To: design team
Subject: robot waiter for a hire fleet

A rental firm that supplies restaurants, hotels and events wants a robot waiter: a wheeled figure with a face and a voice that brings dishes to the table on a tray. We would build 120 a year. Units go to a new site every few weeks, so each must learn a room without marks on the floor.

**Work**
- 8 kg of dishes. The tray lifts off, sits 750 to 1000 mm up, and takes a 230 mm plate with a glass beside it.
- 0.8 m/s, and ramps of 1 in 20.
- Guests will lean on the tray's front edge: 250 N, no damage.
- Stop from full speed within 300 mm, stop short of stairs, and stop when the foot of the machine touches anything. Emergency stop to ISO 13850.
- 4 hours on a charge, recharged within 4.

**Size**
- At most 500 mm wide, 1550 mm tall and 80 kg. It turns on the spot inside an 800 mm circle.

**Dock**
The firm owns the docks. Each gives 58 V at 5 A through two contacts 84 mm apart, 158 mm above the floor, at the robot's back. The robot's own contacts must be dead when it is away from the dock.

**Life in the fleet**
Drinks get spilled on it and it is wiped down daily. A waiter must be able to push a dead unit out of the aisle without tools. One depot fitter with hand tools should change the battery in 10 minutes.

**Money and means**
Factory cost: 5,000 euros. We are a small sheet-metal and plastics workshop. There is no budget for large steel moulds, and two fitters do all the assembly, so long hand work on each unit is out.

**Design reasoning**

Two cases size this machine: a guest leaning 250 N on the tray's front edge, and a full-speed stop with 8 kg of dishes at chest height. I plan on 70 kg empty, 78 kg loaded.

**Turning in 800 mm without falling over**

A car-like steered axle cannot turn on the spot. Two driven wheels and one castor can, but a triangle has less footing at its corners. I take two driven wheels near the middle and four castors, 304 apart across and 404 along. The bumper is 452 x 552. The tray reaches 328 ahead of the axle, and the furthest points, the hands' outer front corners, lie about 352 from the turning centre, so the robot needs a circle of about 705.

Moving arms would need motors, and the job only asks for a tray held out. So the arms are fixed, with the tray's rim at 869 and the head's crown at 1400.

The column stands 124 behind the axle, so the battery goes 126 ahead of it. Three steel decks keep weight low: 6, 4 and 6 mm plate on two tiers of pillars. A welded tube frame would need more jigs and still want plates for the electrics. I estimate the centre of mass at 10 behind the axle and 320 up. With the front castors trailing, their contact is 175 ahead of the axle. A lean at 324 tips with 250 x 0.149 = 37 N m, and the driven wheels' push with 280 x 0.175 = 49; the weight holds with 687 x 0.185 = 127 N m.

**Where the lean goes**

The plastic shells carry none of it. The load runs through a front clip, the tray carrier, two aluminium arm cores and a steel column. The clip's foot sees 250 x 14/235 = 15 MPa at its front screw.

The carrier is 4 mm 5052, which bends well. It stands on four posts, and the lean falls 94 ahead of the front pair, which therefore takes 250 x 198/104 = 476 N. In bare 4 mm plate, beside the middle, that gives 238 x 135/141 = 228 MPa, which is past yield. An 8 mm beam underneath brings it to 238 x 135/555 = 58 MPa. At the beam's outermost screws the plate sees 238 x 56/123 = 108 MPa.

Each core is 8 x 32 6061 at the root of its forward arm: (125 x 420 + 40 x 274)/1365 = 46 MPa, dishes included. The column is 40 x 40 x 4 tube: 136 N m/5400 mm3 = 25 MPa at its clip holes. I estimate 100 MPa in the top deck round the column's foot, still to be tested.

**Wheels that stay on the floor**

Starting up a 1 in 20 ramp at 0.5 m/s2 takes 38 N for the slope, 23 N for rolling and 39 N to accelerate. On 150 mm wheels that is 100 x 0.075/2 = 3.75 N m each. A 0.32 N m servo through 25:1 gives about 7 N m after losses, and the reducer is rated at 30. At 0.8 m/s the motor turns at 2550 rpm, under its 3000.

Inline drives don't fit. There is 118 from the centre plane to each bearing block, and the motor alone is 125 long. So the motors stand upright on right-angle reducers. Two 6003 bearings carry each axle. If half the loaded weight lands on one wheel, the outer bearing takes 383 x 49/18 = 1.04 kN against a static rating of 3.25.

Six wheels on a rigid chassis would leave the driven pair hanging over a hollow. Each drive unit therefore slides 10 mm up and down on two rods, under two springs. A spring gives 3.6 N/mm x 12 mm = 43 N, and with the units' own weight the driven wheels press down with about 280 N. More spring would grip better but unload the castors. As it is, on a level floor the back castors lift at (765 x 0.166 - 280 x 0.175)/(78 x 0.379) = 2.6 m/s2. I set the stop ramp at 2 m/s2, which takes 160 mm from full speed.

**Seeing, touching, stopping**

With no floor marks, the robot maps with a laser scanner that looks out of a 46 mm slot between base and body. Fourteen ultrasonic rangers look out below and above the scanner's plane. A distance sensor in each hand looks down from 820 up, 35 degrees off the vertical, and meets the floor 540 ahead of the bumper. Those would miss a drop behind the robot as it backs onto its dock, so two more look out of the base cover's tail, over the bumper, and meet the floor 100 behind it. The robot backs at 0.1 m/s, since the 160 mm of a full-speed stop could carry the back castors over the edge.

The bumper is hollow EPDM over ribbon switches, with 6 mm of stroke. That cannot absorb a stop from 0.8 m/s, so the robot creeps at 0.1 m/s near anything a ranger sees, or the scanner sees in its path; the ramp then takes 2.5 mm plus the switching delay. The stop button cuts the drives, and only a separate start button restores them.

**A skin for 120 a year**

Injection moulds for panels this size would eat the cost aim, and fibreglass lay-up is the hand work we don't have. I use vacuum-formed 4 mm ABS with 2 degrees of draft. The body parts along one upright seam, so each half pulls off its tool fore or aft. Arm covers and ear caps have undercuts and are printed in resin. The bumper is two identical halves from one mould. Steel brackets and decks are laser-cut, and most of their threads are tapped straight into the plate.

**Leads, assembly and the depot**

The drives' power leads stay below the top deck, and the motor leads loop for the suspension. One loom climbs the column, with slack so that a shell can stand open while plugged in. The order is bottom deck, castors, middle deck, drive units from below, top deck with column, shells, arms, head, and then the battery and its covers.

For a battery change, the breaker is switched off through a magnetic hatch. The magnetic side covers come off, then four screws free the nose cover and two the gate, and the pack slides out forward. Behind the same side covers, a lever on each brake frees its wheel without power.

**Check**

- Width 452 of 500, height 1400 of 1550, turning circle 705 of 800: met. Mass: 70 kg planned of 80, to be weighed.
- Tray: met. It lifts off, its rim is at 869, between 750 and 1000, and its floor, about 355 x 255, leaves 125 for a glass beside a 230 plate.
- 8 kg and the 250 N lean: met on paper in clip, carrier, cores and column, against yields of about 190 MPa in 5052, 240 in 6061 and 235 in the steel; the top deck, and the tray's own rim beside the clip, are to be tested. Beside the clip the lean is missed: 88 aside it falls about 40 outside the carrier, and 250 x 0.04 = 10 N m tips a lightly laden tray. The rail described below must take it, with carrier and cores worked out for a load at its end.
- 0.8 m/s: met. Ramp: torque met; grip needs a friction of 0.36, to be tested. With both wheels down in 10 mm hollows the springs keep 7 N each, and it may slip; if so, they must be softer and longer.
- Stop in 300: 160 plus reaction, but it needs a friction of 0.56. To be tested on wet tile, down a ramp and over a crest, where the springs push harder and the back castors lift sooner. If it slips or lifts, the stop ramp must be eased: 1.5 m/s2 asks 0.42 and takes 213 mm.
- Stairs, both ahead and behind, stop on touch, mapping, face and voice, spills, daily wiping and ISO 13850: to be tested.
- 4 hours: 15 Ah x 14 cells x 3.6 V = 756 Wh, and 756 x 0.8/110 W = 5.5 h, or 4.4 h with a fifth of the pack lost; to be tested. A 12 Ah pack of iron phosphate would give 576 x 0.8/110 = 4.2 h when new and 3.4 h when aged. Motors, nose and middle deck leave the case no room to grow, so it holds denser nickel-manganese-cobalt cells, 14 in series for the dock's 58 V. Less the diode's drop that is 4.1 V a cell, which leaves out about a tenth of the charge; the 0.8 covers this and a tenth kept at the bottom. The vented case is of 2 mm steel and brings the pack to 6 kg, which the balance needs ahead of the axle. The cells burn more readily than iron phosphate, so the pack's fire safety is to be tested. Recharge: 15 Ah/5 A = 3 h plus the taper, to be tested.
- Dock: height and pitch of the contacts met, at the 158 and 84 asked, and a blocking diode keeps them dead. They lie 40 inside the bumper's tail, so the dock's reach is to be tested; if it is short, the pad under them must be thicker.
- Pushing a dead unit: levers provided, effort to be tested. Battery in 10 minutes: to be tested.
- 5,000 euros: not costed. It decided the formed shells, the printed covers and the single bumper mould. Parts, and the two fitters' hours for 120 a year, must be added up before release.

Weak spots, all of them still open:
- A 10 mm threshold needs a ramp: the front castors would ask about 290 x 1.33 = 390 N, more than the driven wheels' whole load. The firm must be asked whether its sites have such thresholds; if so, the castors must be larger.
- A side push of about 60 N at 1 m starts to lift two castors, and on castors alone 687 x 0.152 = 104 N would tip it. It could topple onto a child, so four steel skids, welded under the bottom deck, catch it further out than the castors, yet behind the bumper's face, so that the bumper still touches first. At 208 out and 6 off the floor, just clear of a ramp's crest, they bring the 104 N to only 687 x (0.208 - 0.32 x 6/56) = 119 N; if tip tests find that too little, the base must widen toward 500.
- The tray stands 56 ahead of the bumper, guarded by rangers alone. It can hit a child's face, so a padded ribbon switch on the carrier, ahead of the rim, must also stop the drives, and survive a guest's lean. That need is missed. Still to be worked out are a rail that covers the rim and its cut corners, carries 250 N at its end and lets the tray lift off, how soft the pad must be, and a plug for when the carrier comes off. From full speed the tray would still run on 160 mm after the touch, so the robot creeps within 400 of what the scanner sees in its path, too; slowing to that takes (0.64 - 0.01)/4 = 0.158 m plus reaction.
- Changing the front shell means taking off the tray carrier and both arms first. If that is too slow for the depot, the shell must be split below the arms.

The model that follows still lacks the tray switch. It must be built and tested, and the skids, the rear floor sensors and the pack's fire safety tested, before we release a robot to the rental firm.

design.py (build123d, millimetres) builds the pieces and their assembly, and ends with product, the parts list, where each made piece names the folder of its shop programs. Part 1 of 4:

FILE: design.py
import math
from functools import cache

from build123d import *


def both(x, *ys):
    """Points to the left and right at each y."""
    return [(side * x, y) for y in ys for side in (1, -1)]


def square(width, length, x=0, y=0):
    return [(x + across, y + along) for across, along in both(width / 2, -length / 2, length / 2)]


def ends(pitch):
    return [(0, end * pitch / 2) for end in (1, -1)]


# The robot faces -y; its left is +x; the drive axle lies over y = 0.
UP = (Align.CENTER, Align.CENTER, Align.MIN)
DOWN = (Align.CENTER, Align.CENTER, Align.MAX)
SIDES = (1, -1)
CLEAR = {3: 3.4, 4: 4.5, 5: 5.5, 6: 6.6, 8: 9}  # clearance hole for each screw size
CSK, SUNK = {3: 6.8, 4: 9}, 0.1  # countersinks for ISO 10642 heads, and how far a head lies under a shell's skin
PITCH = {3: 0.5, 4: 0.7, 5: 0.8, 6: 1, 8: 1.25}
HEX_KEY = {3: 2, 4: 2.5, 5: 3, 6: 4, 8: 5}  # in button and countersunk heads

WALL, PANEL_T, BOND, SEAM, DRAFT = 4, 2, 0.2, 0.3, 2
BASE_W, BASE_L, BASE_Z, BASE_TOP = 438, 532, 58, 182
NOSE_R, TAIL_R, BASE_EDGE_R = 98, 118, 45
PLINTH_W, PLINTH_BACK, PLINTH_R, PLINTH_EDGE_R = 388, 236, 90, 8  # carries the skirt's back
MOUTH_R, MOUTH_FRONT, MOUTH_BACK, MOUTH_BACK_R = 172, -198, 215, 85  # the base cover's opening
SLOT_TOP, SLOT_END = 228, -22
BODY_Y, BODY_TOP = 103, 1068  # front and back shell each join a half of skirt and torso, and meet at BODY_Y
# Sections of the body: height, half width, depth before and behind the seam, fullness before and behind
SKIRT = [(130, 197, 296, 138, 2.6, 4), (228, 205, 314, 138, 2.6, 3.8), (350, 215, 316, 137, 2.6, 3.3), (450, 210, 298, 134, 2.6, 3),
         (565, 191, 258, 124, 2.6, 2.6), (665, 167, 213, 92, 2.6, 2.6), (735, 143, 178, 66, 2.6, 2.6), (810, 105, 132, 40, 2.6, 2.6)]
TORSO = [(600, 95, 80, 80, 2, 2), (675, 157, 130, 153, 2.2, 2), (760, 175, 150, 175, 2.3, 2), (880, 155, 124, 163, 2.3, 2),
         (965, 129, 109, 142, 2.3, 2), (1025, 104, 92, 116, 2.2, 2), (1075, 69, 72, 67, 2, 2)]
SHELL_SCREW_Y, SHELL_SCREW_Z = 22, (355, 425)  # each side of the seam, under the side covers
CHEST_SCREW_Y, CHEST_SCREW_Z, CHEST_FLOAT, CHEST_WASHER_T = (94, 120), 955, 2, 1.6  # under the upper arms; holes and slots take up the welded column's scatter
COVER_SCREWS = both(164, -171)
NOSE_SEAM = -88  # nose cover and base cover meet under the side covers, and slide off forward and backward
FLANK_SCREW_Y, FLANK_SCREW_Z, COVER_BLOCK = 12, 68, 18  # under the side covers
RANGER_Z, RANGER_PITCH, RANGER_D, RANGER_HOLE, RANGER_NOSE = 351, 24, 16, 16.25, 13
RANGER_DIAGONAL_X, RANGER_SIDE_Y, RANGER_BACK_Y = 134, 16, 185
RANGER_SEAT, RANGER_SCREWS, RANGER_PILOT = (12, 24), 16, 2.3  # sets a ranger's depth and aim
MIC_Z, MIC_HOLE, MIC_D, MIC_L = 1016, 6, 9.7, 11
GRILLE = [(-45, 569), (45, 569), (76, 650), (93, 760), (-93, 760), (-76, 650)]  # the speaker panel from the front
GRILLE_ROWS, GRILLE_Z, GRILLE_RISE, GRILLE_PITCH, GRILLE_HOLE = (2, 3, 4, 5, 4, 5), 611, 25.5, 31, 8
SOUND_WINDOW, CLOTH_T, CLOTH_HEM = [(-22, 598), (22, 598), (72, 684), (72, 749), (-72, 749), (-72, 684)], 0.8, 8
COVER_HEM, COVER_NOTCH_Z, COVER_TOP = BASE_Z + SEAM, 174, 492
SIDE_COVER = [(-115, COVER_HEM, 0), (214, COVER_HEM, 0), (212, 122, 40), (182, 165, 20), (139, COVER_TOP, 70), (22, COVER_TOP, 25), (-74, SLOT_TOP, 0),
              (SLOT_END, SLOT_TOP, 8), (SLOT_END, COVER_NOTCH_Z, 8), (-94, COVER_NOTCH_Z, 0), (-105, 135, 60)]  # y, z, corner radius
MAGNET_D, MAGNET_T, KEEPER_D, KEEPER_T = 12, 4, 20, 1.5
MAGNET_SKIRT, MAGNET_BASE = (50, 395), [(-70, 90), (150, 90)]  # y, z
INSET_FROM, INSET_TO, INSET_LOW_W, INSET_TOP_W = 27, 70, 96, 130  # degrees up the nose, widths
CONSOLE_Z, CONSOLE_Y, CONSOLE_TILT, CONSOLE_EDGE_R = 880, 236, 12, 16  # a flat on the back, which keeps the stop button inside the bumper's line
SCREEN_AT, SCREEN_CUT, STOP_AT, STOP_HOLE, START_AT, POWER_AT, BUTTON_HOLE = (0, -28), (124, 78), (-42, 52), 22.5, (14, 52), (48, 52), 19.25
CONTACT_Z, CONTACT_PITCH, CONTACT_L, CONTACT_W, CONTACT_T, CONTACT_SCREWS = 158, 84, 60, 14, 3, 44
HATCH_Z, HATCH_CUT, HATCH_SIZE, HATCH_T, HATCH_MAGNET_X = 254, (176, 104), (232, 120), 3, 103  # a hand's way to breaker, fuses and plugs

# Head
HEAD_R, HEAD_Z, NECK_TOP = 169, 1231, 1078
HEAD_LAP, HEAD_FRAME_T, VISOR_LAND = 22, 8, 10
VISOR_CHIN, VISOR_EAR_R, VISOR_TOP_R, VISOR_CHEEK_R = 50, 81, 15, 32  # the chin's edge falls 50 degrees from the centre
TEMPLE_TOP = 89  # over each ear the face frame's skin ends in a land of 1.2 in place of a feather edge
EAR_R, EAR_CAP_R, EAR_HOLE, EAR_PAD_X, EAR_NOTCH_R = 58, 44, 32, 146, 20
EAR_LEDGE, EAR_CROWN = 166, 174
EAR_SCREW_Y, EAR_SCREW_Z, INSERT_D, INSERT_L = 12, 49, 5, 6  # under the ear rings
BONDED_BUSH_D = 6  # resin takes no heat-set insert
EAR_FLAT_X, HOOP_Z, HOOP_LEDGE_X = 166, 130, 84
NECK_SCREWS = both(33, -30, 10)
NECK_CABLE_Y, HEAD_FLOOR_T = -15, 5
LEAD_HOLE, LEAD_BORE = 18, 14  # the grommets of neck and arms pass a 4-way JST XH plug

# Arms: fixed; printed covers on aluminium cores
ARM_WALL, ARM_GAP = 3, 1.5
SHOULDER_TOP, SHOULDER_X, ARM_SPLAY, ARM_FRONT, ARM_BACK = 1042, 162, 10.5, 84, 160
ELBOW_Y, ELBOW_Z, ELBOW_R, ELBOW_X, ELBOW_RING_R, ELBOW_CAP_R, ELBOW_HOLE, ELBOW_COLLAR = 118, 828, 46, 210, 48, 31, 56, 13
ELBOW_SCREWS = [(ELBOW_Y + 19, ELBOW_Z + side * 13) for side in SIDES]  # under the cap
ARM_CABLE_Y, ARM_CABLE_Z = 114, 822
SHOULDER_SCREW_Z, SHOULDER_EAR_W = 950, 20  # holds the upper arm's top from behind
LINK_X, LINK_Z, LINK_H = 199, 823, 48
FORE_X, FORE_Z, FORE_W, FORE_H, FORE_R, FORE_BACK, FORE_FRONT = 175, 820, 58, 62, 22, 48, -137
FORE_SCREW_Y, FORE_SCREW_Z, FORE_RECESS = -113, 809, 16
WRIST_W, WRIST_H, WRIST_Z = 44, 44, 821
HAND_BACK, HAND_KNUCKLE, HAND_TIP, HAND_IN, HAND_OUT, HAND_TIP_OUT = -180, -262, -296, 137, 201, 194
HAND_TOP, HAND_LOW, HAND_TIP_LOW, HAND_PLUG, HAND_SCREW_Y = 851, 792, 805, 8, -212
HAND_RANGER_X, HAND_RANGER_Z, HAND_RANGER_HOLE = 166, 824, 16.6  # the holes take up the print's scatter in the pitch of the cans
FLOOR_SENSOR_AT, FLOOR_SENSOR_SIZE, FLOOR_SENSOR_SCREWS, FLOOR_SENSOR_TILT = (-238, 820), (10, 22, 16), 14, 35  # sees the floor 540 ahead of the bumper
FLOOR_WINDOW = (14, 20)  # in the hand's underside
TAIL_SENSOR_AT, TAIL_SENSOR_TILT, TAIL_HOLE, TAIL_HOLE_Z, TAIL_BLOCK = (140, 238, 100), 55, 24, 82, 14  # sees the floor 100 behind the bumper
HAND_INSET_Y, HAND_INSET_Z, HAND_INSET_L, HAND_INSET_H = -229, 826, 48, 32
CORE_X, CORE_T, CORE_LOW, CORE_TOP, CORE_TIP = 172, 8, 803, 835, -250
ROOT_Z, ROOT_W, ROOT_H, ROOT_SCREWS, ROOT_DOWELS = 890, 56, 68, 22, 54
COLUMN_Y, TUBE, TUBE_T = 124, 40, 4

# Tray and its carrier
TRAY_W, TRAY_L, TRAY_Y, TRAY_H, TRAY_T, TRAY_FLANGE, TRAY_CORNER, TRAY_TAPER = 400, 300, -178, 13, 2.5, 10, (78, 50), 35
CARRIER_Z, CARRIER_T, CLIP_W, CLIP_TOP, CLIP_PITCH = 852, 4, 26, 875, 150
CARRIER_POSTS = (TRAY_Y + 52, TRAY_Y - 52)
POST_D, CARRIER_WINDOW, FRONT_CLIP_T, FRONT_CLIP_L, FRONT_CLIP_DROP = 10, (120, 70), 8, 32, 16
CLIP_PLAY, POST_PLAY, TONGUE_ROOT, TONGUE_L = 2, 0.6, 72, 36
CLIP_LEAD, CLIP_LEAD_ANGLE, GRIP_PLAY = 3.2, 30, 8  # the clips' ramps catch a tray that is set 5 aside or 2 degrees askew
BEAM_T, BEAM_W, BEAM_SPAN, BEAM_TAIL = 8, 52, 266, 80  # stiffens the carrier between the hands

# Bumper
BUMPER_W, BUMPER_L, BUMPER_Y, BUMPER_R, BUMPER_LOW, BUMPER_T = 452, 552, 4, 52, 10, 14  # its tail stands 8 behind head and torso
BUMPER_TOP, BUMPER_CREASE, BUMPER_STEP, BUMPER_GROOVE_Z = BASE_Z - 0.5, 35, 2, 26
FOOT_RANGER_X, FOOT_RANGER_Z, BUMPER_POCKET_W, BUMPER_POCKET_TOP = 82, 31, 44, 41
BUMPER_HOLLOW_Z, BUMPER_STROKE, BUMPER_RIB, BUMPER_SCREW_Z = (19, 52), 6, 2, 20  # a stop from the creep speed of 0.1 m/s takes 4
POCKET_FLOOR, LIMITER_D, LIMITER_L, LIMITER_FLANGE, LIMITER_T = 3.5, 7, 3, 12, 1.5  # a steel limiter lets each screw squeeze the rubber by 14%
RIBBON_Z, RIBBON_H, RIBBON_T, RIBBON_BOOT = 47, 8, 3, 6.6

# Chassis: three steel decks on two tiers of pillars
DECK_Z, DECK_T, UPPER_T, PILLAR_FLATS, PILLAR_L, PILLAR_THREAD, PILLAR_HOLE = 20, 6, 4, 16, 144, 18, 8.4
DECK_TOP = DECK_Z + DECK_T
MIDDLE_Z = DECK_TOP + PILLAR_L
MIDDLE_TOP = MIDDLE_Z + UPPER_T
UPPER_Z = MIDDLE_TOP + PILLAR_L
UPPER_TOP = UPPER_Z + DECK_T
LOWER_PILLARS, UPPER_PILLARS = both(93, -125, 125), both(150, -12, 150)
MIDDLE_W, MIDDLE_FRONT, MIDDLE_BACK_R = 350, -181, 66
BAND_Z, BAND_H, BAND_T, RIBBON_LEAD_X = 15, 40, 4, 30
BAND_X, BAND_Y, BAND_EAR_Y = BUMPER_W / 2 - BUMPER_T, BUMPER_L / 2 - BUMPER_T, NOSE_SEAM - BUMPER_Y
WHEEL_WELL_X, WHEEL_WELL_L, MOTOR_WELL, MOTOR_WELL_X = 114, 156, (88, 70), 84
SKID_W, SKID_L, SKID_Y, SKID_Z = 10, 80, 125, 6  # catch a sideways tip 56 outside the castors
RANGER_WELL, CHARGE_NOTCH = (46, 26), (30, 18)  # in the edges of bottom and middle deck: width and depth
GROMMET_HOLE, GROMMET_BORE = 30, 24
MIDDLE_GROMMETS, UPPER_GROMMETS = [(0, 56)], both(88, 100)
COVER_WASHER_D = 12

# Castors
CASTOR_X, CASTOR_Y, CASTOR_WELL = 152, 202, 104  # the wells take up the swivels' play and the bent brackets' scatter
CASTORS = both(CASTOR_X, BUMPER_Y - CASTOR_Y, BUMPER_Y + CASTOR_Y)
CASTOR_D, CASTOR_W, CASTOR_H, CASTOR_PLATE, CASTOR_HOLES, CASTOR_TRAIL, CASTOR_HUB, CASTOR_T, CASTOR_RACE = 50, 20, 70, 60, 48, 23, 25, 2, 40
BRACKET_W, BRACKET_T, BRACKET_TIP, BRACKET_WEB, BRACKET_HEEL, BRACKET_SCREWS = 72, 6, 34, -55, -102, (-76, -92)  # y from the swivel

# Drive units; x runs out along the left axle
WHEEL_D, WHEEL_W, WHEEL_X, RIM_D, HUB_L, RIM_WALL, RIM_HOLE, RIM_HOLE_R = 150, 36, 180, 136, 22, 6, 30, 40
TYRE_RIB_Z, TYRE_RIB, TYRE_PEGS, TYRE_PEG = 10, (4, 2), 6, (8, 3)  # the tyre runs into grooves and holes of the rim: width and depth
AXLE_Z = WHEEL_D / 2
BLOCK_X, BLOCK_T, BLOCK_L, BLOCK_H = 118, 40, 144, 64
PILOT_D, PILOT_L, FLANGE, FLANGE_T, FLANGE_CIRCLE = 50, 3, 60, 8, 70  # 60 mm servo flange
BEARING_BORE, BEARING_D, BEARING_W, BEARING_RACE, BEARING_X, SPACER_L = 17, 35, 10, 22.8, 126, 8  # 6003-2RS
AXLE_SEAT = BEARING_BORE + 0.01  # m5, ground
SHOULDER_AT = BEARING_X + 2 * BEARING_W + SPACER_L
RELIEF_D, LIP_T, COLLAR_D, AXLE_END, DRIVE_D, HUB_D, HUB_X, AXLE_THREAD = 31, 2, 21, 80, 14, 15, 172, 14
SPACER_FLOAT, SPACER_RECESS = 0.2, 1.5  # the outer spacer is the shorter one, so the press stops on the inner rings alone
OUTER_SPACER_D, OUTER_SPACER_BORE, OUTER_SPACER_L = BEARING_D - 0.2, COLLAR_D + 0.8, SPACER_L - SPACER_FLOAT
SHAFT_GROOVE, BORE_GROOVE = (16.2, 1.1), (37, 1.6)  # DIN 471 17 x 1 and DIN 472 35 x 1.5
KEY, KEY_L, KEY_SUNK, KEY_PROUD, KEYS_X = 5, 16, 3, 2.3, (98, 183)  # DIN 6885 A
HUB_WASHER_D, HUB_WASHER_T = 20, 3  # hardened; it spans the hub's bore and clamps the hub against the axle's collar
FIT = 0.03  # off the shaft of a sliding fit
REDUCER_X, REDUCER_H, RATIO, SLEEVE_D, HUB_SCREW_Z, BEVEL_R = 87, 78, 25, 25, 60, 17
MOTOR_L, BRAKE_L, ENCODER_L, MOTOR_SHAFT_L = 62, 36, 27, 30
MOTOR_SOCKETS = {"power": (-13, 50), "brake": (0, 80), "encoder": (13, 112)}  # y and z on the inner face
LEVER_L, LEVER_PIN, LEVER_SWING = 36, 8, 45  # the brake's hand release, behind the side cover
ROD_D, ROD_PLAY, ROD_Y, ROD_THREAD, TRAVEL = 12, 0.08, 55, 16, 10
ROD_SPIGOT_D, ROD_SPIGOT_L, ROD_WASHER_T = 9, 3.5, 3  # in reamed holes of drive plate and middle deck
ROD_X = BLOCK_X + BLOCK_T / 2
RODS, ROD_L = both(ROD_X, -ROD_Y, ROD_Y), MIDDLE_Z - DECK_Z
DRIVE_PLATE, DRIVE_PLATE_SCREWS, DRIVE_PLATE_Z = (40, 192), (22, 174), DECK_Z - DECK_T  # each unit drops out below, with its rods and springs
DRIVE_PLATE_HOLE = 7  # lets the plate settle under its rods before it is screwed tight
BUSH_D, BUSH_L, BUSH_FLANGE, BUSH_T, GUIDE_D, GUIDE_T = 18, 12, 24, 3, 16, 4
SPRING_Z = AXLE_Z + BLOCK_H / 2 + BUSH_T
SPRING_D, SPRING_WIRE, SPRING_COILS, SPRING_FREE, SPRING_L = 21, 2.2, 10, 68, MIDDLE_Z - GUIDE_T - SPRING_Z  # 43 N each: the wheels carry 40% of the weight
BUFFER_T = AXLE_Z - BLOCK_H / 2 - BUSH_T - TRAVEL - DECK_Z

# Battery and electrics
SHEET, ANGLE_T = 2, 3  # light brackets, and the angles that are tapped or take a knock
BATTERY_W, BATTERY_L, BATTERY_H, BATTERY_LIP, PAD_L, PAD_T, PAD_GAP = 160, 184, 100, 24, 40, 4, 3.8
BATTERY_LOOP, BATTERY_LOOP_Z = (110, 10, 20), 72
BATTERY_Y, BATTERY_Z = -126, BASE_Z + 1  # ahead of the axle, against the column's weight; it slides out over the bumper
SHELF, BATTERY_SOCKET = BATTERY_Z - DECK_TOP, (-20, BATTERY_L / 2, 44)
STRAP_W, STRAP_Y, STRAP_TIP, STRAP_SCREW_X = 25, (-155, -82), 110, 100
GATE_W, GATE_FOOT, GATE_Y = 50, 28, BATTERY_Y - BATTERY_L / 2 - SEAM - ANGLE_T / 2
GATE_SCREWS = both(14, GATE_Y - 18)
SCANNER_Y, SCANNER_W, SCANNER_H, SCANNER_SCREWS = -125, 77, 41, 64
BAFFLE_Y, BAFFLE_KNEE, BAFFLE_TIP, BAFFLE_TOP, BAFFLE_FOOT, BAFFLE_SCREWS = -48, 140, (182, -24), 250, (250, 24), both(90, -63)
DRIVER_X, DRIVER_Y, DRIVER_SIZE, DRIVER_SCREWS = 118, 126, (28, 100, 76), 112
DRIVER_PLUGS = {"encoder": -42, "brake": -28, "power": -14, "resistor": 0, "bus in": 14, "bus out": 28, "supply": 42}
RESISTORS, RESISTOR_SIZE, RESISTOR_SCREWS = [(156, 100, 0), (-156, 100, 0), (66, 64, 90)], (15, 50, 16), [(10.7, 19.85), (-10.7, -19.85)]  # x, y, turn: two for braking, one for precharge
RAIL_Y, RAIL_L, RAIL_W, RAIL_H, RAIL_SCREWS, MODULE, MODULE_L = 150, 180, 35, 7.5, 166, 18, 82  # EN 60715
DIODE_X, CHARGE_FUSE_X, FUSE_X, BREAKER_X, CONTACTOR_X, RELAY_X = (place * MODULE for place in (-3.5, -2.5, -1.5, 0, 2, 3.5))
COMPUTER_Y, COMPUTER_SIZE, COMPUTER_SCREWS = -105, (150, 110, 45), (162, 70)
COMPUTER_PLUGS = {"supply": -60, "scanner": -40, "controller": -20, "screen": 0, "face": 20, "speaker": 40, "microphone": 60}
CONVERTER_AT, CONVERTER_SIZE, CONVERTER_SCREWS = (-104, 22), (56, 64, 30), 76
CONVERTER_PLUGS = {"supply": (0, 22), "remote": (18, 22), "computer": (-14, -22), "controller": (14, -22)}
GYRO_AT, GYRO_SIZE, GYRO_SCREWS = (104, 22), (36, 36, 20), 48
BOARD_T, BOARD_CORNER, CONTROLLER_Y, CONTROLLER_SIZE, CONTROLLER_SCREWS, CONTROLLER_LIFT = 1.6, 3, 12, (144, 100), (134, 90), 10
CONTROLLER_PLUGS = {"supply": (-54, -41), "computer": (-40, -41), "front rangers": (-24, -41), "back rangers": (-9, -41), "feet": (6, -41), "right hand": (21, -41),
                    "left hand": (36, -41), "gyro": (51, -41), "relay": (-54, 41), "contactor": (-40, 41), "stop": (-24, 41), "start": (-8, 41), "dock": (6, 41),
                    "back ribbon": (17, 41), "front ribbon": (28, 41), "drivers": (47, 41)}
FACE_SIZE, FACE_SCREWS, FACE_Z, FACE_LIFT = (170, 120), (64, 96), 1236, 30
FACE_BRACKET_W, FACE_BRACKET_Y, FACE_LEAD_Z, FACE_LEAD_HOLE = 84, -49, 1135, 30
SPEAKER_W, SPEAKER_CUT, SPEAKER_SCREWS, SPEAKER_Y, SPEAKER_Z, SPEAKER_FOOT = 78, 73, 63, -70, 668, both(18, -50)
SCREEN_BEZEL, SCREEN_DEPTH, SCREEN_SCREWS, CLAMP_W = (138, 92), 28, 80, 30
CLAMP_GAP = 1.5  # the clamp stands off the screen's back, so its screws draw the bezel tight on the shell
CLAMP_DEPTH = SCREEN_DEPTH + CLAMP_GAP + SHEET
RANGER_SIZE, RANGER_SOCKET_X, CONTACT_PAD, PLUG_H, SMALL_NUT, SMALL_NUT_ROOM, SMALL_WASHER = (44, 22, 12), 10, (160, 20, 4), 8, 2.4, 7, 0.5
CABLE_BEND = 3.3  # bend radius in diameters

# Column and shell brackets
FOOT, FOOT_T, FOOT_SCREWS, TUBE_R, NECK_PLATE_D, NECK_PLATE_Z = 110, 8, 80, 6, 112, 1056
COLUMN_Z = UPPER_TOP + FOOT_T
NECK_Z, NECK_D, NECK_SPIGOT_D, NECK_BORE = NECK_PLATE_Z + DECK_T, 140, 128, 54
STUB_END, PLATE_MID = CORE_X - FOOT_T, CORE_X - FOOT_T / 2
WAIST_Z, WAIST_RIM, WAIST_HUB, WAIST_SPINE, WAIST_SPOKE, TRIM_T, TRIM_W = 540, 18, 156, 56, 26, 2, 8
LOOM_X, LOOM_Y, LOOM_D, LOOM_CLIPS = 38, 90, 25, (460, 740)
SIDE_BRACKET_W, SIDE_BRACKET_HEEL, SIDE_BRACKET_SCREWS, BRACKET_FOOT_T = 64, 124, both(136, BODY_Y - 20, BODY_Y + 20), 8
CHEST_BRACKET_Y, CHEST_BRACKET_HEEL, CHEST_BRACKET_SCREWS = (82, 134), 62, (72, 92)
CORE_THREAD, DOWEL_D, DOWEL_L, DOWEL_PLAY = 10, 6, 16, 0.1


def row_at(rows, z):
    """The section's sizes at height z, on smooth curves through the rows."""
    k = max(i for i in range(len(rows) - 1) if i == 0 or rows[i][0] <= z)
    a, b, c, d = rows[max(k - 1, 0)], rows[k], rows[k + 1], rows[min(k + 2, len(rows) - 1)]
    step = c[0] - b[0]
    t = (z - b[0]) / step
    return [(1 + 2 * t) * (1 - t) ** 2 * q + t * t * (3 - 2 * t) * r + step * t * (1 - t) * ((1 - t) * (r - p) / (c[0] - a[0]) - t * (s - q) / (d[0] - b[0]))
            for p, q, r, s in zip(a[1:], b[1:], c[1:], d[1:])]


def skin_point(rows, z, angle, way):
    """A point of the front (way -1) or back (way 1) half; angle runs from the left seam to the right one."""
    half, front, back, full_front, full_back = row_at(rows, z)
    depth, full = (front, full_front) if way < 0 else (back, full_back)
    c, s = math.cos(angle), math.sin(angle)
    r = (abs(c) ** full + abs(s) ** full) ** (-1 / full)
    return Vector((half - depth * r * s * math.tan(math.radians(DRAFT))) * r * c, BODY_Y + way * depth * r * s, z)


def section(rows, z, out):
    """The level outline at z of the surface that lies `out` outside the skin."""
    halves, count = [], 16
    for way in SIDES:
        points = []
        for k in range(count + 1):
            angle = math.pi * k / count
            along = skin_point(rows, z, angle + 0.01, way) - skin_point(rows, z, angle - 0.01, way)
            normal = Vector(along.Y, -along.X).normalized() * way if 0 < k < count else Vector(math.cos(angle), 0)
            slope = (skin_point(rows, z + 0.5, angle, way) - skin_point(rows, z - 0.5, angle, way)).dot(normal)
            points.append(skin_point(rows, z, angle, way) + normal * out * math.hypot(1, slope))
        halves.append(Edge.make_spline(points, parameters=list(range(count + 1))))
    return Wire(halves)


def lofted(rows, out, count=16):
    low, high = rows[0][0], rows[-1][0]
    return Solid.make_loft([section(rows, low + (high - low) * k / count, out) for k in range(count + 1)])


@cache
def skirt(out=0):
    return lofted(SKIRT, out)


@cache
def torso(out=0):
    return lofted(TORSO, out)


@cache
def base_body(out=0):
    with BuildPart() as body:
        with Locations((0, 0, BASE_Z)):
            Box(BASE_W + 2 * out, BASE_L + 2 * out, BASE_TOP - BASE_Z + out, align=UP)
        draft(body.faces().filter_by(Plane.XY, reverse=True), Plane.XY.offset(BASE_Z), DRAFT)
        for end, radius in ((0, NOSE_R), (-1, TAIL_R)):
            fillet(body.edges().filter_by(Axis.X).group_by(Axis.Z)[-1].sort_by(Axis.Y)[end], radius + out)
        flanks = body.faces().sort_by(Axis.X)
        fillet([e for f in (flanks[0], flanks[-1]) for e in f.edges() if e.center().Z > BASE_Z + 1], BASE_EDGE_R + out)
    return body.part


@cache
def plinth(out=0):
    with BuildPart() as body:
        with BuildSketch(Plane.XY.offset(BASE_Z)):
            with Locations((0, PLINTH_BACK - PLINTH_R - 20)):
                RectangleRounded(PLINTH_W + 2 * out, 2 * (PLINTH_R + 20 + out), PLINTH_R + out)
        extrude(amount=BASE_TOP - BASE_Z + out)
        draft(body.faces().filter_by(Plane.XY, reverse=True)[:1], Plane.XY.offset(BASE_Z), DRAFT)
        fillet(body.edges().group_by(Axis.Z)[-1], PLINTH_EDGE_R + out)
    return body.part


CONSOLE = Plane((0, CONSOLE_Y, CONSOLE_Z), (-1, 0, 0), (0, math.cos(math.radians(CONSOLE_TILT)), math.sin(math.radians(CONSOLE_TILT))))


@cache
def flat_backed_torso(out=0):
    with BuildPart() as body:
        add(torso(out))
        split(bisect_by=CONSOLE.offset(out), keep=Keep.BOTTOM)
        fillet(body.faces().filter_by(CONSOLE).edges(), CONSOLE_EDGE_R + out)
    return body.part


def spot(body, start, way):
    """The plane that touches a body where a line from outside first meets it; its x is level."""
    point, normal = min(body.find_intersection_points(Axis(start, way)), key=lambda hit: (hit[0] - Vector(start)).length)
    return Plane(point, Vector(0, 0, 1).cross(normal), normal)


def side_spot(body, side, y, z):
    return spot(body, (side * 300, y, z), (-side, 0, 0))


def end_spot(body, way, x, z):
    return spot(body, (x, way * 400, z), (0, -way, 0))


def bedded(plane, rim):
    """A spot on the skirt, sunk until a flat piece under it bears on the curved inside with the points of its rim."""
    starts = [plane.from_local_coords(point) for point in rim]
    return plane.offset(WALL - max((spot(skirt(-WALL), start, -plane.z_dir).origin - start).length for start in starts))


@cache
def ranger_spots(way):
    """Rangers of the front shell (way -1), from right to left, or of the back shell (way 1)."""
    sides = [side_spot(skirt(), side, RANGER_SIDE_Y if way < 0 else RANGER_BACK_Y, RANGER_Z) for side in (-1, 1)]
    between = [end_spot(skirt(), way, x, RANGER_Z) for x in ((-RANGER_DIAGONAL_X, 0, RANGER_DIAGONAL_X) if way < 0 else (0,))]
    return [sides[0], *between, sides[1]]


def ranger_holes(planes):
    return [plane.shift_origin(plane.origin + plane.x_dir * side * RANGER_PITCH / 2) for plane in planes for side in SIDES]


@cache
def skirt_screw_spots(way, side):
    return [side_spot(skirt(), side, BODY_Y + way * SHELL_SCREW_Y, z) for z in SHELL_SCREW_Z]


@cache
def chest_screw_spot(way, side):
    return side_spot(torso(), side, CHEST_SCREW_Y[way > 0], CHEST_SCREW_Z)


@cache
def magnet_spots(side):
    return [side_spot(skirt(), side, *MAGNET_SKIRT)] + [side_spot(base_body(), side, y, z) for y, z in MAGNET_BASE]


@cache
def hatch_magnet_spots():
    return [end_spot(skirt(), 1, x, z) for x, z in both(HATCH_MAGNET_X, HATCH_Z)]


def hatch_magnet_seats():
    return [bedded(plane, both(KEEPER_D / 2, 0) + ends(KEEPER_D)) for plane in hatch_magnet_spots()]


def contact_spots():
    return [end_spot(plinth(), 1, (side * CONTACT_PITCH + end * CONTACT_SCREWS) / 2, CONTACT_Z) for side in SIDES for end in SIDES]


def shell_holes(way):
    """Each drilled hole of a body shell: its plane, diameter and countersink."""
    holes = [(plane, RANGER_HOLE, 0) for plane in ranger_holes(ranger_spots(way))]
    for side in SIDES:
        holes += [(plane, CLEAR[4], CSK[4]) for plane in skirt_screw_spots(way, side)] + [(chest_screw_spot(way, side), 4 + 2 * CHEST_FLOAT, 0)]
    if way < 0:
        return holes + [(magnet_spots(side)[0], MAGNET_D + 1, 0) for side in SIDES] + [(end_spot(torso(), -1, 0, MIC_Z), MIC_HOLE, 0)]
    holes += [(plane, MAGNET_D + 1, 0) for plane in hatch_magnet_spots()]
    return holes + [(Plane(CONSOLE.location * Pos(at)), d, 0) for at, d in ((STOP_AT, STOP_HOLE), (START_AT, BUTTON_HOLE), (POWER_AT, BUTTON_HOLE))]


def drills(holes, depth=WALL + 3):
    """The room that drilled and countersunk holes take."""
    tools = []
    for plane, d, sink in holes:
        mouth = [(d, (d - sink) / 2 - SUNK), (sink, -SUNK), (sink, 3)] if sink else [(d, 3)]
        tools.append(plane.location * turned((0, -depth), (d, -depth), *mouth, (0, 3)))
    return tools


def rounded_outline(corners):
    """A sketch through (x, y, radius) corners."""
    with BuildSketch() as outline:
        Polygon(*[corner[:2] for corner in corners], align=None)
        for x, y, radius in corners:
            if radius:
                fillet(outline.vertices().sort_by_distance((x, y, 0))[0], radius)
    return outline.sketch


def slab(low, high):
    return Solid.make_box(*(b - a for a, b in zip(low, high)), Plane(low))


def body_room(way, out):
    """What the front (way -1) or back (way 1) shell's surface encloses."""
    return skirt(out) + (flat_backed_torso(out) if way > 0 else torso(out))


def sound_window():
    return rounded_outline([(x, z, 10) for x, z in SOUND_WINDOW])


def seam_notches():
    """In each edge of the back shell, as y and z: for the shoulder stub and for the arm's lead."""
    return [rounded_outline([(BODY_Y - 10, z - half, 0), (y + half, z - half, 5), (y + half, z + half, 5), (BODY_Y - 10, z + half, 0)])
            for y, z, half in ((COLUMN_Y, ROOT_Z, TUBE / 2 + CHEST_FLOAT), (ARM_CABLE_Y, ARM_CABLE_Z, LEAD_HOLE / 2 + CHEST_FLOAT))]


def hatch_outline(size, radius):
    """From behind, as x and z."""
    with BuildSketch() as outline:
        with Locations((0, HATCH_Z)):
            RectangleRounded(*size, radius)
    return outline.sketch


def back_windows():
    return [screen_window(), hatch_outline(HATCH_CUT, 10)]


def screen_window():
    """The touch screen's cut-out from behind, as x and z."""
    middle = CONSOLE.from_local_coords((*SCREEN_AT, -WALL / 2))
    with BuildSketch() as window:
        with Locations((middle.X, middle.Z)):
            RectangleRounded(*SCREEN_CUT, 4)
    return window.sketch


def make_front_shell():
    with BuildPart() as shell:
        add(body_room(-1, 0))
        add(body_room(-1, -WALL), mode=Mode.SUBTRACT)
        add(slab((-300, -300, SLOT_TOP), (300, BODY_Y - SEAM, BODY_TOP)), mode=Mode.INTERSECT)
        with BuildSketch(Plane.XZ):
            add(sound_window())
        extrude(amount=300, mode=Mode.SUBTRACT)
        add(drills(shell_holes(-1)), mode=Mode.SUBTRACT)
    return shell.part


def make_back_shell():
    with BuildPart() as shell:
        add(body_room(1, 0))
        add(body_room(1, -WALL), mode=Mode.SUBTRACT)
        add(slab((-300, BODY_Y + SEAM, BASE_TOP + 1), (300, 400, BODY_TOP)), mode=Mode.INTERSECT)
        with BuildSketch(Plane.YZ):
            add(seam_notches())
        extrude(amount=300, both=True, mode=Mode.SUBTRACT)
        with BuildSketch(Plane.XZ):
            add(back_windows())
        extrude(amount=-400, mode=Mode.SUBTRACT)
        add(drills(shell_holes(1)), mode=Mode.SUBTRACT)
    return shell.part


def make_service_hatch():
    """Held by two magnets and pulled off by its ledge, so that the battery is isolated without a tool."""
    with BuildPart() as hatch:
        with BuildSketch(along_y(BODY_Y + 50)):
            add(hatch_outline(HATCH_SIZE, 16))
        extrude(amount=-200)
        add(skirt(BOND + HATCH_T), mode=Mode.INTERSECT)
        with BuildSketch(end_spot(skirt(), 1, 0, HATCH_Z + HATCH_CUT[1] / 4)):
            SlotOverall(60, 4)
        extrude(amount=HATCH_T + 12)
        add(skirt(BOND), mode=Mode.SUBTRACT)
        with Locations(*hatch_magnet_seats()):
            Cylinder(MAGNET_D / 2, HATCH_T / 2, align=UP)
    return hatch.part


def ranger_seat(wall):
    """Lies between a ranger's two cans, from a wall's inside to the ranger's case; built under the skin's face."""
    with BuildPart() as seat:
        with BuildSketch(Plane.XY.offset(-wall)):
            RectangleRounded(*RANGER_SEAT, 1)
            pierce(RANGER_HOLE + 0.5, both(RANGER_PITCH / 2, 0))
            pierce(RANGER_PILOT, ends(RANGER_SCREWS))
        extrude(amount=wall - RANGER_NOSE)
    return seat.part


def make_ranger_seat():
    return ranger_seat(WALL)


def mouth_outline(inset=0):
    with BuildSketch() as mouth:
        with Locations((0, (MOUTH_FRONT + MOUTH_BACK) / 2)):
            Rectangle(2 * (MOUTH_R - inset), MOUTH_BACK - MOUTH_FRONT - 2 * inset)
        fillet(mouth.vertices().group_by(Axis.Y)[-1], MOUTH_BACK_R - inset)
        fillet(mouth.vertices().group_by(Axis.Y)[0], MOUTH_R - 12 - inset)
    return mouth.sketch


def flank_screws():
    """Where the two covers are screwed to the bumper band's ears, along y from its middle."""
    return [end * BAND_EAR_Y + way * FLANK_SCREW_Y for end in SIDES for way in (-1, 1)]


@cache
def flank_spots():
    return [Plane(side_spot(base_body(), side, BUMPER_Y + y, FLANK_SCREW_Z).origin, z_dir=(side, 0, 0)) for y in flank_screws() for side in SIDES]


def base_holes(way):
    """Each drilled hole of the nose cover (way -1) or the base cover (way 1)."""
    holes = [(plane, CLEAR[4], CSK[4]) for plane in [Plane((x, y, BASE_TOP)) for x, y in COVER_SCREWS] + flank_spots()]
    holes += [(plane, MAGNET_D + 1, 0) for side in SIDES for plane in magnet_spots(side)[1:]]
    holes += [(plane, CLEAR[3], 0) for plane in contact_spots()]
    holes += [(end_spot(base_body(), 1, side * TAIL_SENSOR_AT[0], TAIL_HOLE_Z), TAIL_HOLE, 0) for side in SIDES]
    return [hole for hole in holes if (hole[0].origin.Y - NOSE_SEAM) * way > 0]


def base_shell(way):
    with BuildPart() as cover:
        add([base_body(), plinth()])
        add([base_body(-WALL), plinth(-WALL)], mode=Mode.SUBTRACT)
        with BuildSketch(Plane.XY.offset(BASE_TOP)):
            add(mouth_outline())
        extrude(amount=-20, mode=Mode.SUBTRACT)
        split(bisect_by=Plane((0, NOSE_SEAM + way * SEAM, 0), z_dir=(0, way, 0)))
        add(drills(base_holes(way)), mode=Mode.SUBTRACT)
    return cover.part


def make_nose_cover():
    return base_shell(-1)


def make_base_cover():
    return base_shell(1)


def make_cover_block():
    """Fills the gap round a screw between an ear of the bumper band and the covers' drafted flank."""
    with BuildPart() as block:
        with BuildSketch(Plane.YZ.offset(BAND_X)):
            with Locations((0, FLANK_SCREW_Z)):
                RectangleRounded(COVER_BLOCK, COVER_BLOCK, 4)
                Circle(CLEAR[4] / 2, mode=Mode.SUBTRACT)
        extrude(amount=2 * WALL)
        add(base_body(-WALL), mode=Mode.INTERSECT)
    return block.part


def make_sensor_block():
    """Holds a floor sensor inside the base cover's tail, above the hole that it looks through; built over x = 0."""
    y, z = TAIL_SENSOR_AT[1:]
    with BuildPart() as block:
        with BuildSketch(Plane.YZ):
            Polygon((y - 12, z - 12), (y + 2, z - 12), (y + 10, z + 1), (y + 40, z + 1), (y + 40, z + 22), (y - 12, z + 22), align=None)
            pierce(RANGER_PILOT, TAIL_TAPPED)
        extrude(amount=TAIL_BLOCK / 2, both=True)
        add(base_body(-WALL), mode=Mode.INTERSECT)
    return block.part


def side_cover_holes(side):
    return [(plane.offset(BOND + PANEL_T), RANGER_D + 2, 0) for plane in ranger_holes([ranger_spots(-1)[-1 if side > 0 else 0]])]


@cache
def make_side_cover_left():
    """Hides the seam and the shells' screws, and closes the end of the scanner's slot."""
    with BuildPart() as cover:
        add(skirt(BOND + PANEL_T) + base_body(BOND + PANEL_T))
        with BuildSketch(Plane.YZ):
            add(rounded_outline(SIDE_COVER))
        extrude(amount=300, mode=Mode.INTERSECT)
        add(skirt(BOND) + base_body(BOND), mode=Mode.SUBTRACT)
        add(drills(side_cover_holes(1)), mode=Mode.SUBTRACT)
    return cover.part


def other_side(left):
    with BuildPart() as right:
        mirror(left, about=Plane.YZ)
    return right.part


def make_side_cover_right():
    return other_side(make_side_cover_left())


def grille_outline():
    return rounded_outline([(x, z, radius) for (x, z), radius in zip(GRILLE, (20, 20, 200, 6, 6, 200))])


def grille_holes():
    return [((k - (count - 1) / 2) * GRILLE_PITCH, GRILLE_Z + row * GRILLE_RISE) for row, count in enumerate(GRILLE_ROWS) for k in range(count)]


def make_speaker_panel():
    with BuildPart() as panel:
        with BuildSketch(Plane.XZ):
            add(grille_outline())
            with Locations(*grille_holes()):
                Circle(GRILLE_HOLE / 2, mode=Mode.SUBTRACT)
        extrude(amount=300)
        add(skirt(BOND + PANEL_T), mode=Mode.INTERSECT)
        add(skirt(BOND / 2), mode=Mode.SUBTRACT)
    return panel.part


def cloth_room(margin):
    """A box round the sound window."""
    (x0, x1), (z0, z1) = ((min(c) - margin, max(c) + margin) for c in zip(*SOUND_WINDOW))
    return slab((x0, -300, z0), (x1, 0, z1))


def make_speaker_cloth():
    """Water-repellent, and stuck behind the sound window to keep what is spilled off the electrics."""
    with BuildPart() as cloth:
        add(body_room(-1, -WALL) & cloth_room(CLOTH_HEM))
        add(body_room(-1, -WALL - CLOTH_T), mode=Mode.SUBTRACT)
    return cloth.part


def nose_centre():
    """The axis of the rounded nose: y and z."""
    z, lean = BASE_TOP - NOSE_R, math.radians(DRAFT)
    return -BASE_L / 2 + (z - BASE_Z) * math.tan(lean) + NOSE_R / math.cos(lean), z


def make_nose_inset():
    """Built about the nose's axis."""
    with BuildPart() as inset:
        with BuildSketch(Plane.YZ):
            Circle(NOSE_R + BOND + PANEL_T)
            Circle(NOSE_R + 0.75 * BOND, mode=Mode.SUBTRACT)
        extrude(amount=INSET_TOP_W, both=True)
        with BuildSketch(INSET_PLANE):
            add(inset_outline())
        extrude(amount=2 * NOSE_R, mode=Mode.INTERSECT)
    return inset.part


INSET_PLANE = Plane.XY.rotated((90 - (INSET_FROM + INSET_TO) / 2, 0, 0))


def inset_outline():
    half = NOSE_R * math.sin(math.radians(INSET_TO - INSET_FROM) / 2)
    return rounded_outline([(-INSET_LOW_W / 2, -half, 8), (INSET_LOW_W / 2, -half, 8), (INSET_TOP_W / 2, half, 2), (-INSET_TOP_W / 2, half, 2)])


FOOT_CANS = [(x + side * RANGER_PITCH / 2, z) for x, z in both(FOOT_RANGER_X, FOOT_RANGER_Z) for side in SIDES]


def bumper_pockets(out):
    """The notches round the two foot rangers, from the front."""
    with BuildSketch() as pockets:
        with Locations(*both(FOOT_RANGER_X, 0)):
            RectangleRounded(BUMPER_POCKET_W + 2 * out, 2 * (BUMPER_POCKET_TOP + out), 9 + out)
    return pockets.sketch


def make_bumper():
    """The front half; the back half is the same piece."""
    face, bead = BAND_X + BUMPER_T - BUMPER_STEP, BAND_X + BUMPER_T
    with BuildPart() as bumper:
        with BuildLine() as path:
            FilletPolyline((BAND_X, -SEAM), (BAND_X, -BAND_Y), (-BAND_X, -BAND_Y), (-BAND_X, -SEAM), radius=BUMPER_R - BUMPER_T)
        with BuildSketch(Plane.XZ.offset(SEAM)):
            add(rounded_outline([(BAND_X, BUMPER_LOW, 0), (face, BUMPER_LOW, 8), (face, BUMPER_GROOVE_Z - 1, 0), (face - 1, BUMPER_GROOVE_Z, 0), (face, BUMPER_GROOVE_Z + 1, 0),
                                 (face, BUMPER_CREASE, 0), (bead, BUMPER_CREASE + 3, 6), (bead, BUMPER_TOP, 9), (BAND_X, BUMPER_TOP, 0)]))
        sweep(path=path.wire())
        add(bumper_core(), mode=Mode.SUBTRACT)
        with BuildSketch(Plane.XZ.offset(BAND_Y + POCKET_FLOOR)):
            add(bumper_pockets(0))
        extrude(amount=BUMPER_T, mode=Mode.SUBTRACT)
        for d, points in ((RANGER_D + 1, FOOT_CANS), (LIMITER_D, both(FOOT_RANGER_X, BUMPER_SCREW_Z))):
            with BuildSketch(Plane.XZ.offset(BAND_Y)), Locations(*points):
                Circle(d / 2)
            extrude(amount=POCKET_FLOOR, mode=Mode.SUBTRACT)
    return bumper.part


def bumper_core():
    """The bumper's inside. Two lips lie on the band; the face between them is hollow, and presses the ribbon switch by a thin rib, which then folds."""
    (low, high), depth = BUMPER_HOLLOW_Z, RIBBON_T + BUMPER_STROKE
    with BuildPart() as core:
        with BuildSketch(Plane.XY.offset(low)):
            add(band_outline(depth))
        extrude(amount=high - low)
        with BuildSketch(Plane.XY.offset(RIBBON_Z)):
            add(band_outline(BUMPER_T))
            add(band_outline(RIBBON_T), mode=Mode.SUBTRACT)
        extrude(amount=BUMPER_RIB / 2, both=True, mode=Mode.SUBTRACT)
        with BuildSketch(Plane.XZ.offset(BAND_Y)):
            add(bumper_pockets(BUMPER_RIB))
        extrude(amount=BUMPER_T, mode=Mode.SUBTRACT)
        with BuildSketch(Plane.XY.offset(BUMPER_LOW)):
            add(band_outline(0))
        extrude(amount=BUMPER_TOP - BUMPER_LOW)
    return core.part


def make_bumper_limiter():
    top = LIMITER_L + LIMITER_T
    return turned((CLEAR[4], 0), (LIMITER_D, 0), (LIMITER_D, LIMITER_L), (LIMITER_FLANGE, LIMITER_L), (LIMITER_FLANGE, top), (CLEAR[4], top))


def band_outline(out):
    """The plan of the bumper band's outer face, grown by `out`."""
    with BuildSketch() as plan:
        RectangleRounded(2 * (BAND_X + out), 2 * (BAND_Y + out), BUMPER_R - BUMPER_T + out)
    return plan.sketch


# The head's pieces are built about its centre.
NECK_CUT = NECK_TOP - HEAD_Z


def visor_outline(inset):
    """The visor from the side, as y and z."""
    far, chin = 2 * HEAD_R, math.radians(VISOR_CHIN)
    with BuildSketch() as outline:
        Polygon((0, 0), (0, far), (-far, far), (-far, -far * math.tan(chin)), align=None)
        Circle(VISOR_EAR_R, mode=Mode.SUBTRACT)
        fillet(outline.vertices().sort_by_distance((0, VISOR_EAR_R, 0))[0], VISOR_TOP_R)
        fillet(outline.vertices().sort_by_distance((0, -VISOR_EAR_R, 0))[0], VISOR_CHEEK_R)
        if inset:
            offset(amount=-inset)
    return outline.sketch


def ball(radius):
    """A sphere with its poles at the ears and its seam behind."""
    return Solid.make_sphere(radius, Plane((0, 0, 0), (0, math.cos(-1), math.sin(-1)), (1, 0, 0)))


def make_visor():
    with BuildPart() as visor:
        add(ball(HEAD_R))
        add(ball(HEAD_R - WALL), mode=Mode.SUBTRACT)
        with BuildSketch(Plane.YZ):
            add(visor_outline(SEAM))
        extrude(amount=HEAD_R, both=True, mode=Mode.INTERSECT)
    return visor.part


def ear_screw_spots():
    x = math.sqrt(HEAD_R ** 2 - EAR_SCREW_Y ** 2 - EAR_SCREW_Z ** 2)
    return [Plane((side * x, EAR_SCREW_Y, up * EAR_SCREW_Z), z_dir=(side * x, EAR_SCREW_Y, up * EAR_SCREW_Z)) for side in SIDES for up in SIDES]

def make_head_shell():
    with BuildPart() as shell:
        Sphere(HEAD_R, rotation=(0, 0, -90))
        Sphere(HEAD_R - WALL, rotation=(0, 0, -90), mode=Mode.SUBTRACT)
        add(slab((-HEAD_R, SEAM, NECK_CUT + SEAM), (HEAD_R, 2 * HEAD_R, HEAD_R)), mode=Mode.INTERSECT)  # parted from the face through the ears
        Cylinder(EAR_NOTCH_R, 3 * HEAD_R, rotation=(0, 90, 0), mode=Mode.SUBTRACT)
        add(drills([(plane, CLEAR[4], CSK[4]) for plane in ear_screw_spots()]), mode=Mode.SUBTRACT)
    return shell.part


def insert_holes(planes, down, d=INSERT_D):
    return [Solid.make_cylinder(d / 2, INSERT_L + 4, plane.offset(-down - INSERT_L - 3)) for plane in planes]


def frame_room():
    """The hollow of face frame and hoop, less the ear pads, the floor and the ledges on which the two meet."""
    room = ball(HEAD_R - HEAD_FRAME_T) & slab((-EAR_PAD_X, -HEAD_R, NECK_CUT + HEAD_FLOOR_T), (EAR_PAD_X, HEAD_R, HEAD_R))
    return room - [Pos(side * (HOOP_LEDGE_X + HEAD_R / 2), 0, HOOP_Z) * Box(HEAD_R, 2 * HEAD_R, 2 * WALL) for side in SIDES]


def make_face_frame():
    """Chin and cheeks, with a land for the visor and a lap for the head shell."""
    seat = HEAD_R - WALL - BOND
    with BuildPart() as frame:
        add(ball(HEAD_R))
        with BuildSketch(Plane.YZ):
            add(visor_outline(0))
            with Locations((HEAD_R, 0)):
                Rectangle(2 * HEAD_R, 4 * HEAD_R)
            with Locations((0, TEMPLE_TOP)):
                Rectangle(2 * VISOR_TOP_R, VISOR_TOP_R, align=(Align.CENTER, Align.MIN))
        extrude(amount=HEAD_R, both=True, mode=Mode.SUBTRACT)
        add(ball(seat))
        add(frame_room(), mode=Mode.SUBTRACT)
        add(slab((-EAR_FLAT_X, -HEAD_R, NECK_CUT), (EAR_FLAT_X, HEAD_LAP, HOOP_Z)), mode=Mode.INTERSECT)
        with BuildSketch(Plane.YZ):
            add(visor_outline(VISOR_LAND))
        extrude(amount=HEAD_R, both=True, mode=Mode.SUBTRACT)
        Cylinder(EAR_HOLE / 2, 3 * HEAD_R, rotation=(0, 90, 0), mode=Mode.SUBTRACT)
        with BuildSketch(Plane.XY.offset(NECK_CUT)):
            with Locations(*NECK_SCREWS):
                Circle(CLEAR[5] / 2)
            with Locations((0, NECK_CABLE_Y)):
                Circle(LEAD_HOLE / 2)
        extrude(amount=HEAD_FLOOR_T, mode=Mode.SUBTRACT)
        add(insert_holes(ear_screw_spots(), WALL + BOND, BONDED_BUSH_D + BOND), mode=Mode.SUBTRACT)
    return frame.part


def make_head_hoop():
    """Bridges the face frame under the seam between visor and head shell."""
    with BuildPart() as hoop:
        add(ball(HEAD_R - WALL - BOND))
        add(frame_room(), mode=Mode.SUBTRACT)
        add(slab((-HEAD_R, -VISOR_LAND, HOOP_Z), (HEAD_R, HEAD_LAP, HEAD_R)), mode=Mode.INTERSECT)
    return hoop.part


def snap_fingers(bore, root, catch):
    """Three tapered fingers that hang from z = root in a bore and hook under z = catch with a ramp of 45 degrees, between three stiff guides."""
    r, thick, barb, lead, guide = bore / 2 - 0.15, 1.4, 0.75, 3.5, 3.5
    finger, gap = math.degrees(8 / r), math.degrees(2 / r)
    with BuildPart() as fingers:
        for turn in (0, 120, 240):
            with BuildSketch(Plane.XZ.rotated((0, 0, turn))):
                Polygon((r - (root - catch) / 6, root), (r - thick, catch - lead), (r - 0.3, catch - lead), (r + barb, catch - barb - 0.3), (r + barb, catch - barb),
                        (r, catch), (r, root), align=None)
            revolve(axis=Axis.Z, revolution_arc=finger)
            with BuildSketch(Plane.XZ.rotated((0, 0, turn + finger + gap))):
                Polygon((r - guide, root), (r - guide, catch + 2), (r - 1, catch + 2), (r, catch + 3), (r, root), align=None)
            revolve(axis=Axis.Z, revolution_arc=120 - finger - 2 * gap)
    return fingers.part


def on_ball(r, out):
    return r, math.sqrt((HEAD_R + out) ** 2 - r * r)


def make_ear_ring():
    """Hides the head shell's screws; its axis is z, from the head's centre."""
    with BuildPart() as ring:
        with BuildSketch(Plane.XZ):
            with BuildLine():
                RadiusArc(on_ball(EAR_CAP_R - 6, 0.1), on_ball(EAR_R, 0.1), HEAD_R + 0.1)
                Polyline(on_ball(EAR_R, 0.1), on_ball(EAR_R, 1.5), on_ball(EAR_CAP_R + 1, 4), on_ball(EAR_CAP_R, 4), (EAR_CAP_R, EAR_LEDGE),
                         (EAR_CAP_R - 6, EAR_LEDGE), on_ball(EAR_CAP_R - 6, 0.1))
            make_face()
        revolve(axis=Axis.Z)
    return ring.part


def make_ear_cap():
    rim = EAR_CAP_R - BOND
    with BuildPart() as cap:
        with BuildSketch(Plane.XZ):
            with BuildLine():
                TangentArc((0, EAR_CROWN), (rim, EAR_LEDGE + 1.8), tangent=(1, 0))
                Polyline((rim, EAR_LEDGE + 1.8), (rim, EAR_LEDGE), (rim - 6, EAR_LEDGE), (EAR_HOLE / 2, EAR_CROWN - 4), (0, EAR_CROWN - 3), (0, EAR_CROWN))
            make_face()
        revolve(axis=Axis.Z)
        add(snap_fingers(EAR_HOLE, EAR_CROWN - 3, EAR_PAD_X))
    return cap.part


def make_elbow_ring():
    """Stands on z = 0, the elbow's outer face."""
    with BuildPart() as ring:
        Cylinder(ELBOW_RING_R, 6, align=UP)
        fillet(ring.edges().group_by(Axis.Z)[-1], 3)
        with Locations((0, 0, 6)):
            CounterBoreHole(ELBOW_HOLE / 2 + 1, ELBOW_CAP_R + BOND, 4.5)
    return ring.part


def make_elbow_cap():
    """Hides the upper arm's screws, and is pulled off with a suction cup."""
    with BuildPart() as cap:
        with Locations((0, 0, 1.5)):
            Cylinder(ELBOW_CAP_R, 4.5, align=UP)
        with Locations((0, 0, 3.5)):
            Cone(ELBOW_CAP_R - 7, ELBOW_CAP_R - 2, 2.5, align=UP, mode=Mode.SUBTRACT)
        add(snap_fingers(ELBOW_HOLE, 1.5, -ELBOW_COLLAR))
    return cap.part


def along_y(y):
    """A sketch plane across the forearm, drawn in x and z; its normal points forward."""
    return Plane.XZ.offset(-y)


def upper_arm_body(out):
    with BuildPart() as arm:
        with BuildSketch(Plane.YZ.offset(60)):
            add(rounded_outline([(ARM_FRONT - out, ELBOW_Z, 0), (ARM_BACK + out, ELBOW_Z, 0), (ARM_BACK + out, SHOULDER_TOP + out, 42 + out),
                                 (ARM_FRONT - out, SHOULDER_TOP + out, 26 + out)]))
        extrude(amount=ELBOW_X)
        splay = math.radians(ARM_SPLAY)
        split(bisect_by=Plane((SHOULDER_X, 0, SHOULDER_TOP), z_dir=(-math.cos(splay), 0, -math.sin(splay))).offset(-out))
        fillet([edge for edge in arm.faces().sort_by(Axis.X)[-1].edges() if edge.center().Z > ELBOW_Z + 1], 9 + out)
        with BuildSketch(Plane.YZ.offset(ELBOW_X + out)):
            with Locations((ELBOW_Y, ELBOW_Z)):
                Circle(ELBOW_R + out)
        extrude(amount=-80)
        with BuildSketch(along_y(ELBOW_Y)):
            with Locations((LINK_X - 40, LINK_Z)):
                RectangleRounded(80 + 2 * out, LINK_H + 2 * out, 6 + out)
        extrude(amount=ELBOW_Y - FORE_BACK - SEAM - out)
    return arm.part


SHOULDER_SCREW = Plane((PLATE_MID, COLUMN_Y + ROOT_W / 2, SHOULDER_SCREW_Z), z_dir=(0, 1, 0))


@cache
def make_upper_arm_left():
    """Upper arm, elbow and link in one cover, open toward the torso."""
    web = CORE_X + CORE_T
    with BuildPart() as arm:
        add(upper_arm_body(0))
        add(upper_arm_body(-ARM_WALL), mode=Mode.SUBTRACT)
        add(torso(ARM_GAP), mode=Mode.SUBTRACT)
        with BuildSketch(Plane.YZ.offset(web)):  # web that is screwed to the core
            with Locations((ELBOW_Y, ELBOW_Z)):
                Circle(ELBOW_R - 1)
            with Locations((ELBOW_Y + 10 + ELBOW_R, ELBOW_Z)):
                Rectangle(2 * ELBOW_R, 2 * ELBOW_R, mode=Mode.INTERSECT)
            with Locations(*ELBOW_SCREWS):
                Circle(CLEAR[4] / 2, mode=Mode.SUBTRACT)
        extrude(amount=4)
        add(Solid.make_cylinder(12, ARM_BACK, SHOULDER_SCREW) & upper_arm_body(-1))  # boss on the shoulder plate's ear
        with Locations(SHOULDER_SCREW.offset(8)):
            CounterBoreHole(CLEAR[4] / 2, 4.2, 4, 8)
        with Locations(Plane.YZ.offset(ELBOW_X).shift_origin((ELBOW_X, ELBOW_Y, ELBOW_Z))):
            Cylinder(ELBOW_HOLE / 2 + 2.5, ELBOW_COLLAR, align=DOWN)
            Cylinder(ELBOW_HOLE / 2, ELBOW_COLLAR, align=DOWN, mode=Mode.SUBTRACT)
    return arm.part


def make_upper_arm_right():
    return other_side(make_upper_arm_left())


def hand_body(out, back):
    with BuildPart() as hand:
        with BuildSketch(Plane.XY.offset(HAND_LOW - 10)):
            add(rounded_outline([(HAND_IN - out, HAND_BACK + 20, 0), (HAND_IN - out, HAND_TIP - out, 0), (HAND_TIP_OUT + out, HAND_TIP - out, 0),
                                 (HAND_OUT + out, HAND_KNUCKLE, 60), (HAND_OUT + out, HAND_BACK + 20, 0)]))
        extrude(amount=HAND_TOP - HAND_LOW + 10 + out)
        rise = Vector(0, HAND_TIP_LOW - HAND_LOW, HAND_BACK - HAND_TIP)
        split(bisect_by=Plane((0, HAND_BACK, HAND_LOW), z_dir=rise).offset(-out))
        fillet([edge for edge in hand.edges() if edge.center().Y < HAND_BACK + 19 and edge not in hand.edges().filter_by(Axis.Z).filter_by_position(Axis.Y, HAND_TIP + 9, 0)], 4.5 + out)
        split(bisect_by=along_y(back))
    return hand.part


HAND_RANGER = Plane((HAND_RANGER_X, HAND_TIP, HAND_RANGER_Z), (1, 0, 0), (0, -1, 0))
CORE_MID = CORE_X + CORE_T / 2
FLOOR_SENSORS = [Pos(side * (CORE_X - FLOOR_SENSOR_SIZE[0] / 2), *FLOOR_SENSOR_AT) * Rot(-FLOOR_SENSOR_TILT, 0, 0) for side in SIDES]
TAIL_SENSORS = [Pos(side * TAIL_SENSOR_AT[0], *TAIL_SENSOR_AT[1:]) * Rot(TAIL_SENSOR_TILT, 0, 0) for side in SIDES]
TAIL_TAPPED = [tuple((TAIL_SENSORS[0] * Pos(at)).position)[1:] for at in ends(FLOOR_SENSOR_SCREWS)]


@cache
def make_hand_left():
    with BuildPart() as hand:
        add(hand_body(0, HAND_BACK))
        add(hand_body(-ARM_WALL, HAND_BACK + 1), mode=Mode.SUBTRACT)
        with Locations((CORE_MID, HAND_SCREW_Y, CORE_LOW)):  # boss under the core
            Cylinder(7, 6, align=DOWN)
            Cylinder(CLEAR[4] / 2, 20, align=DOWN, mode=Mode.SUBTRACT)
        with Locations((CORE_MID, HAND_SCREW_Y, CORE_LOW - 4)):
            Cylinder(4.2, 20, align=DOWN, mode=Mode.SUBTRACT)
        with Locations((CORE_MID, CARRIER_POSTS[1], HAND_TOP)):
            Hole(POST_D / 2 + POST_PLAY, 2 * ARM_WALL)
        with BuildSketch(Plane.YZ.offset(HAND_OUT)):
            with Locations((HAND_INSET_Y, HAND_INSET_Z)):
                RectangleRounded(HAND_INSET_L + 2 * BOND, HAND_INSET_H + 2 * BOND, 4 + BOND)
        extrude(amount=-1, mode=Mode.SUBTRACT)
        add(drills([(plane, HAND_RANGER_HOLE, 0) for plane in ranger_holes([HAND_RANGER])], ARM_WALL + 1), mode=Mode.SUBTRACT)
        add(HAND_RANGER * ranger_seat(ARM_WALL))
        with BuildSketch(Plane(FLOOR_SENSORS[0])):
            RectangleRounded(*FLOOR_WINDOW, 3)
        extrude(amount=-50, mode=Mode.SUBTRACT)
    return hand.part


def make_hand_right():
    return other_side(make_hand_left())
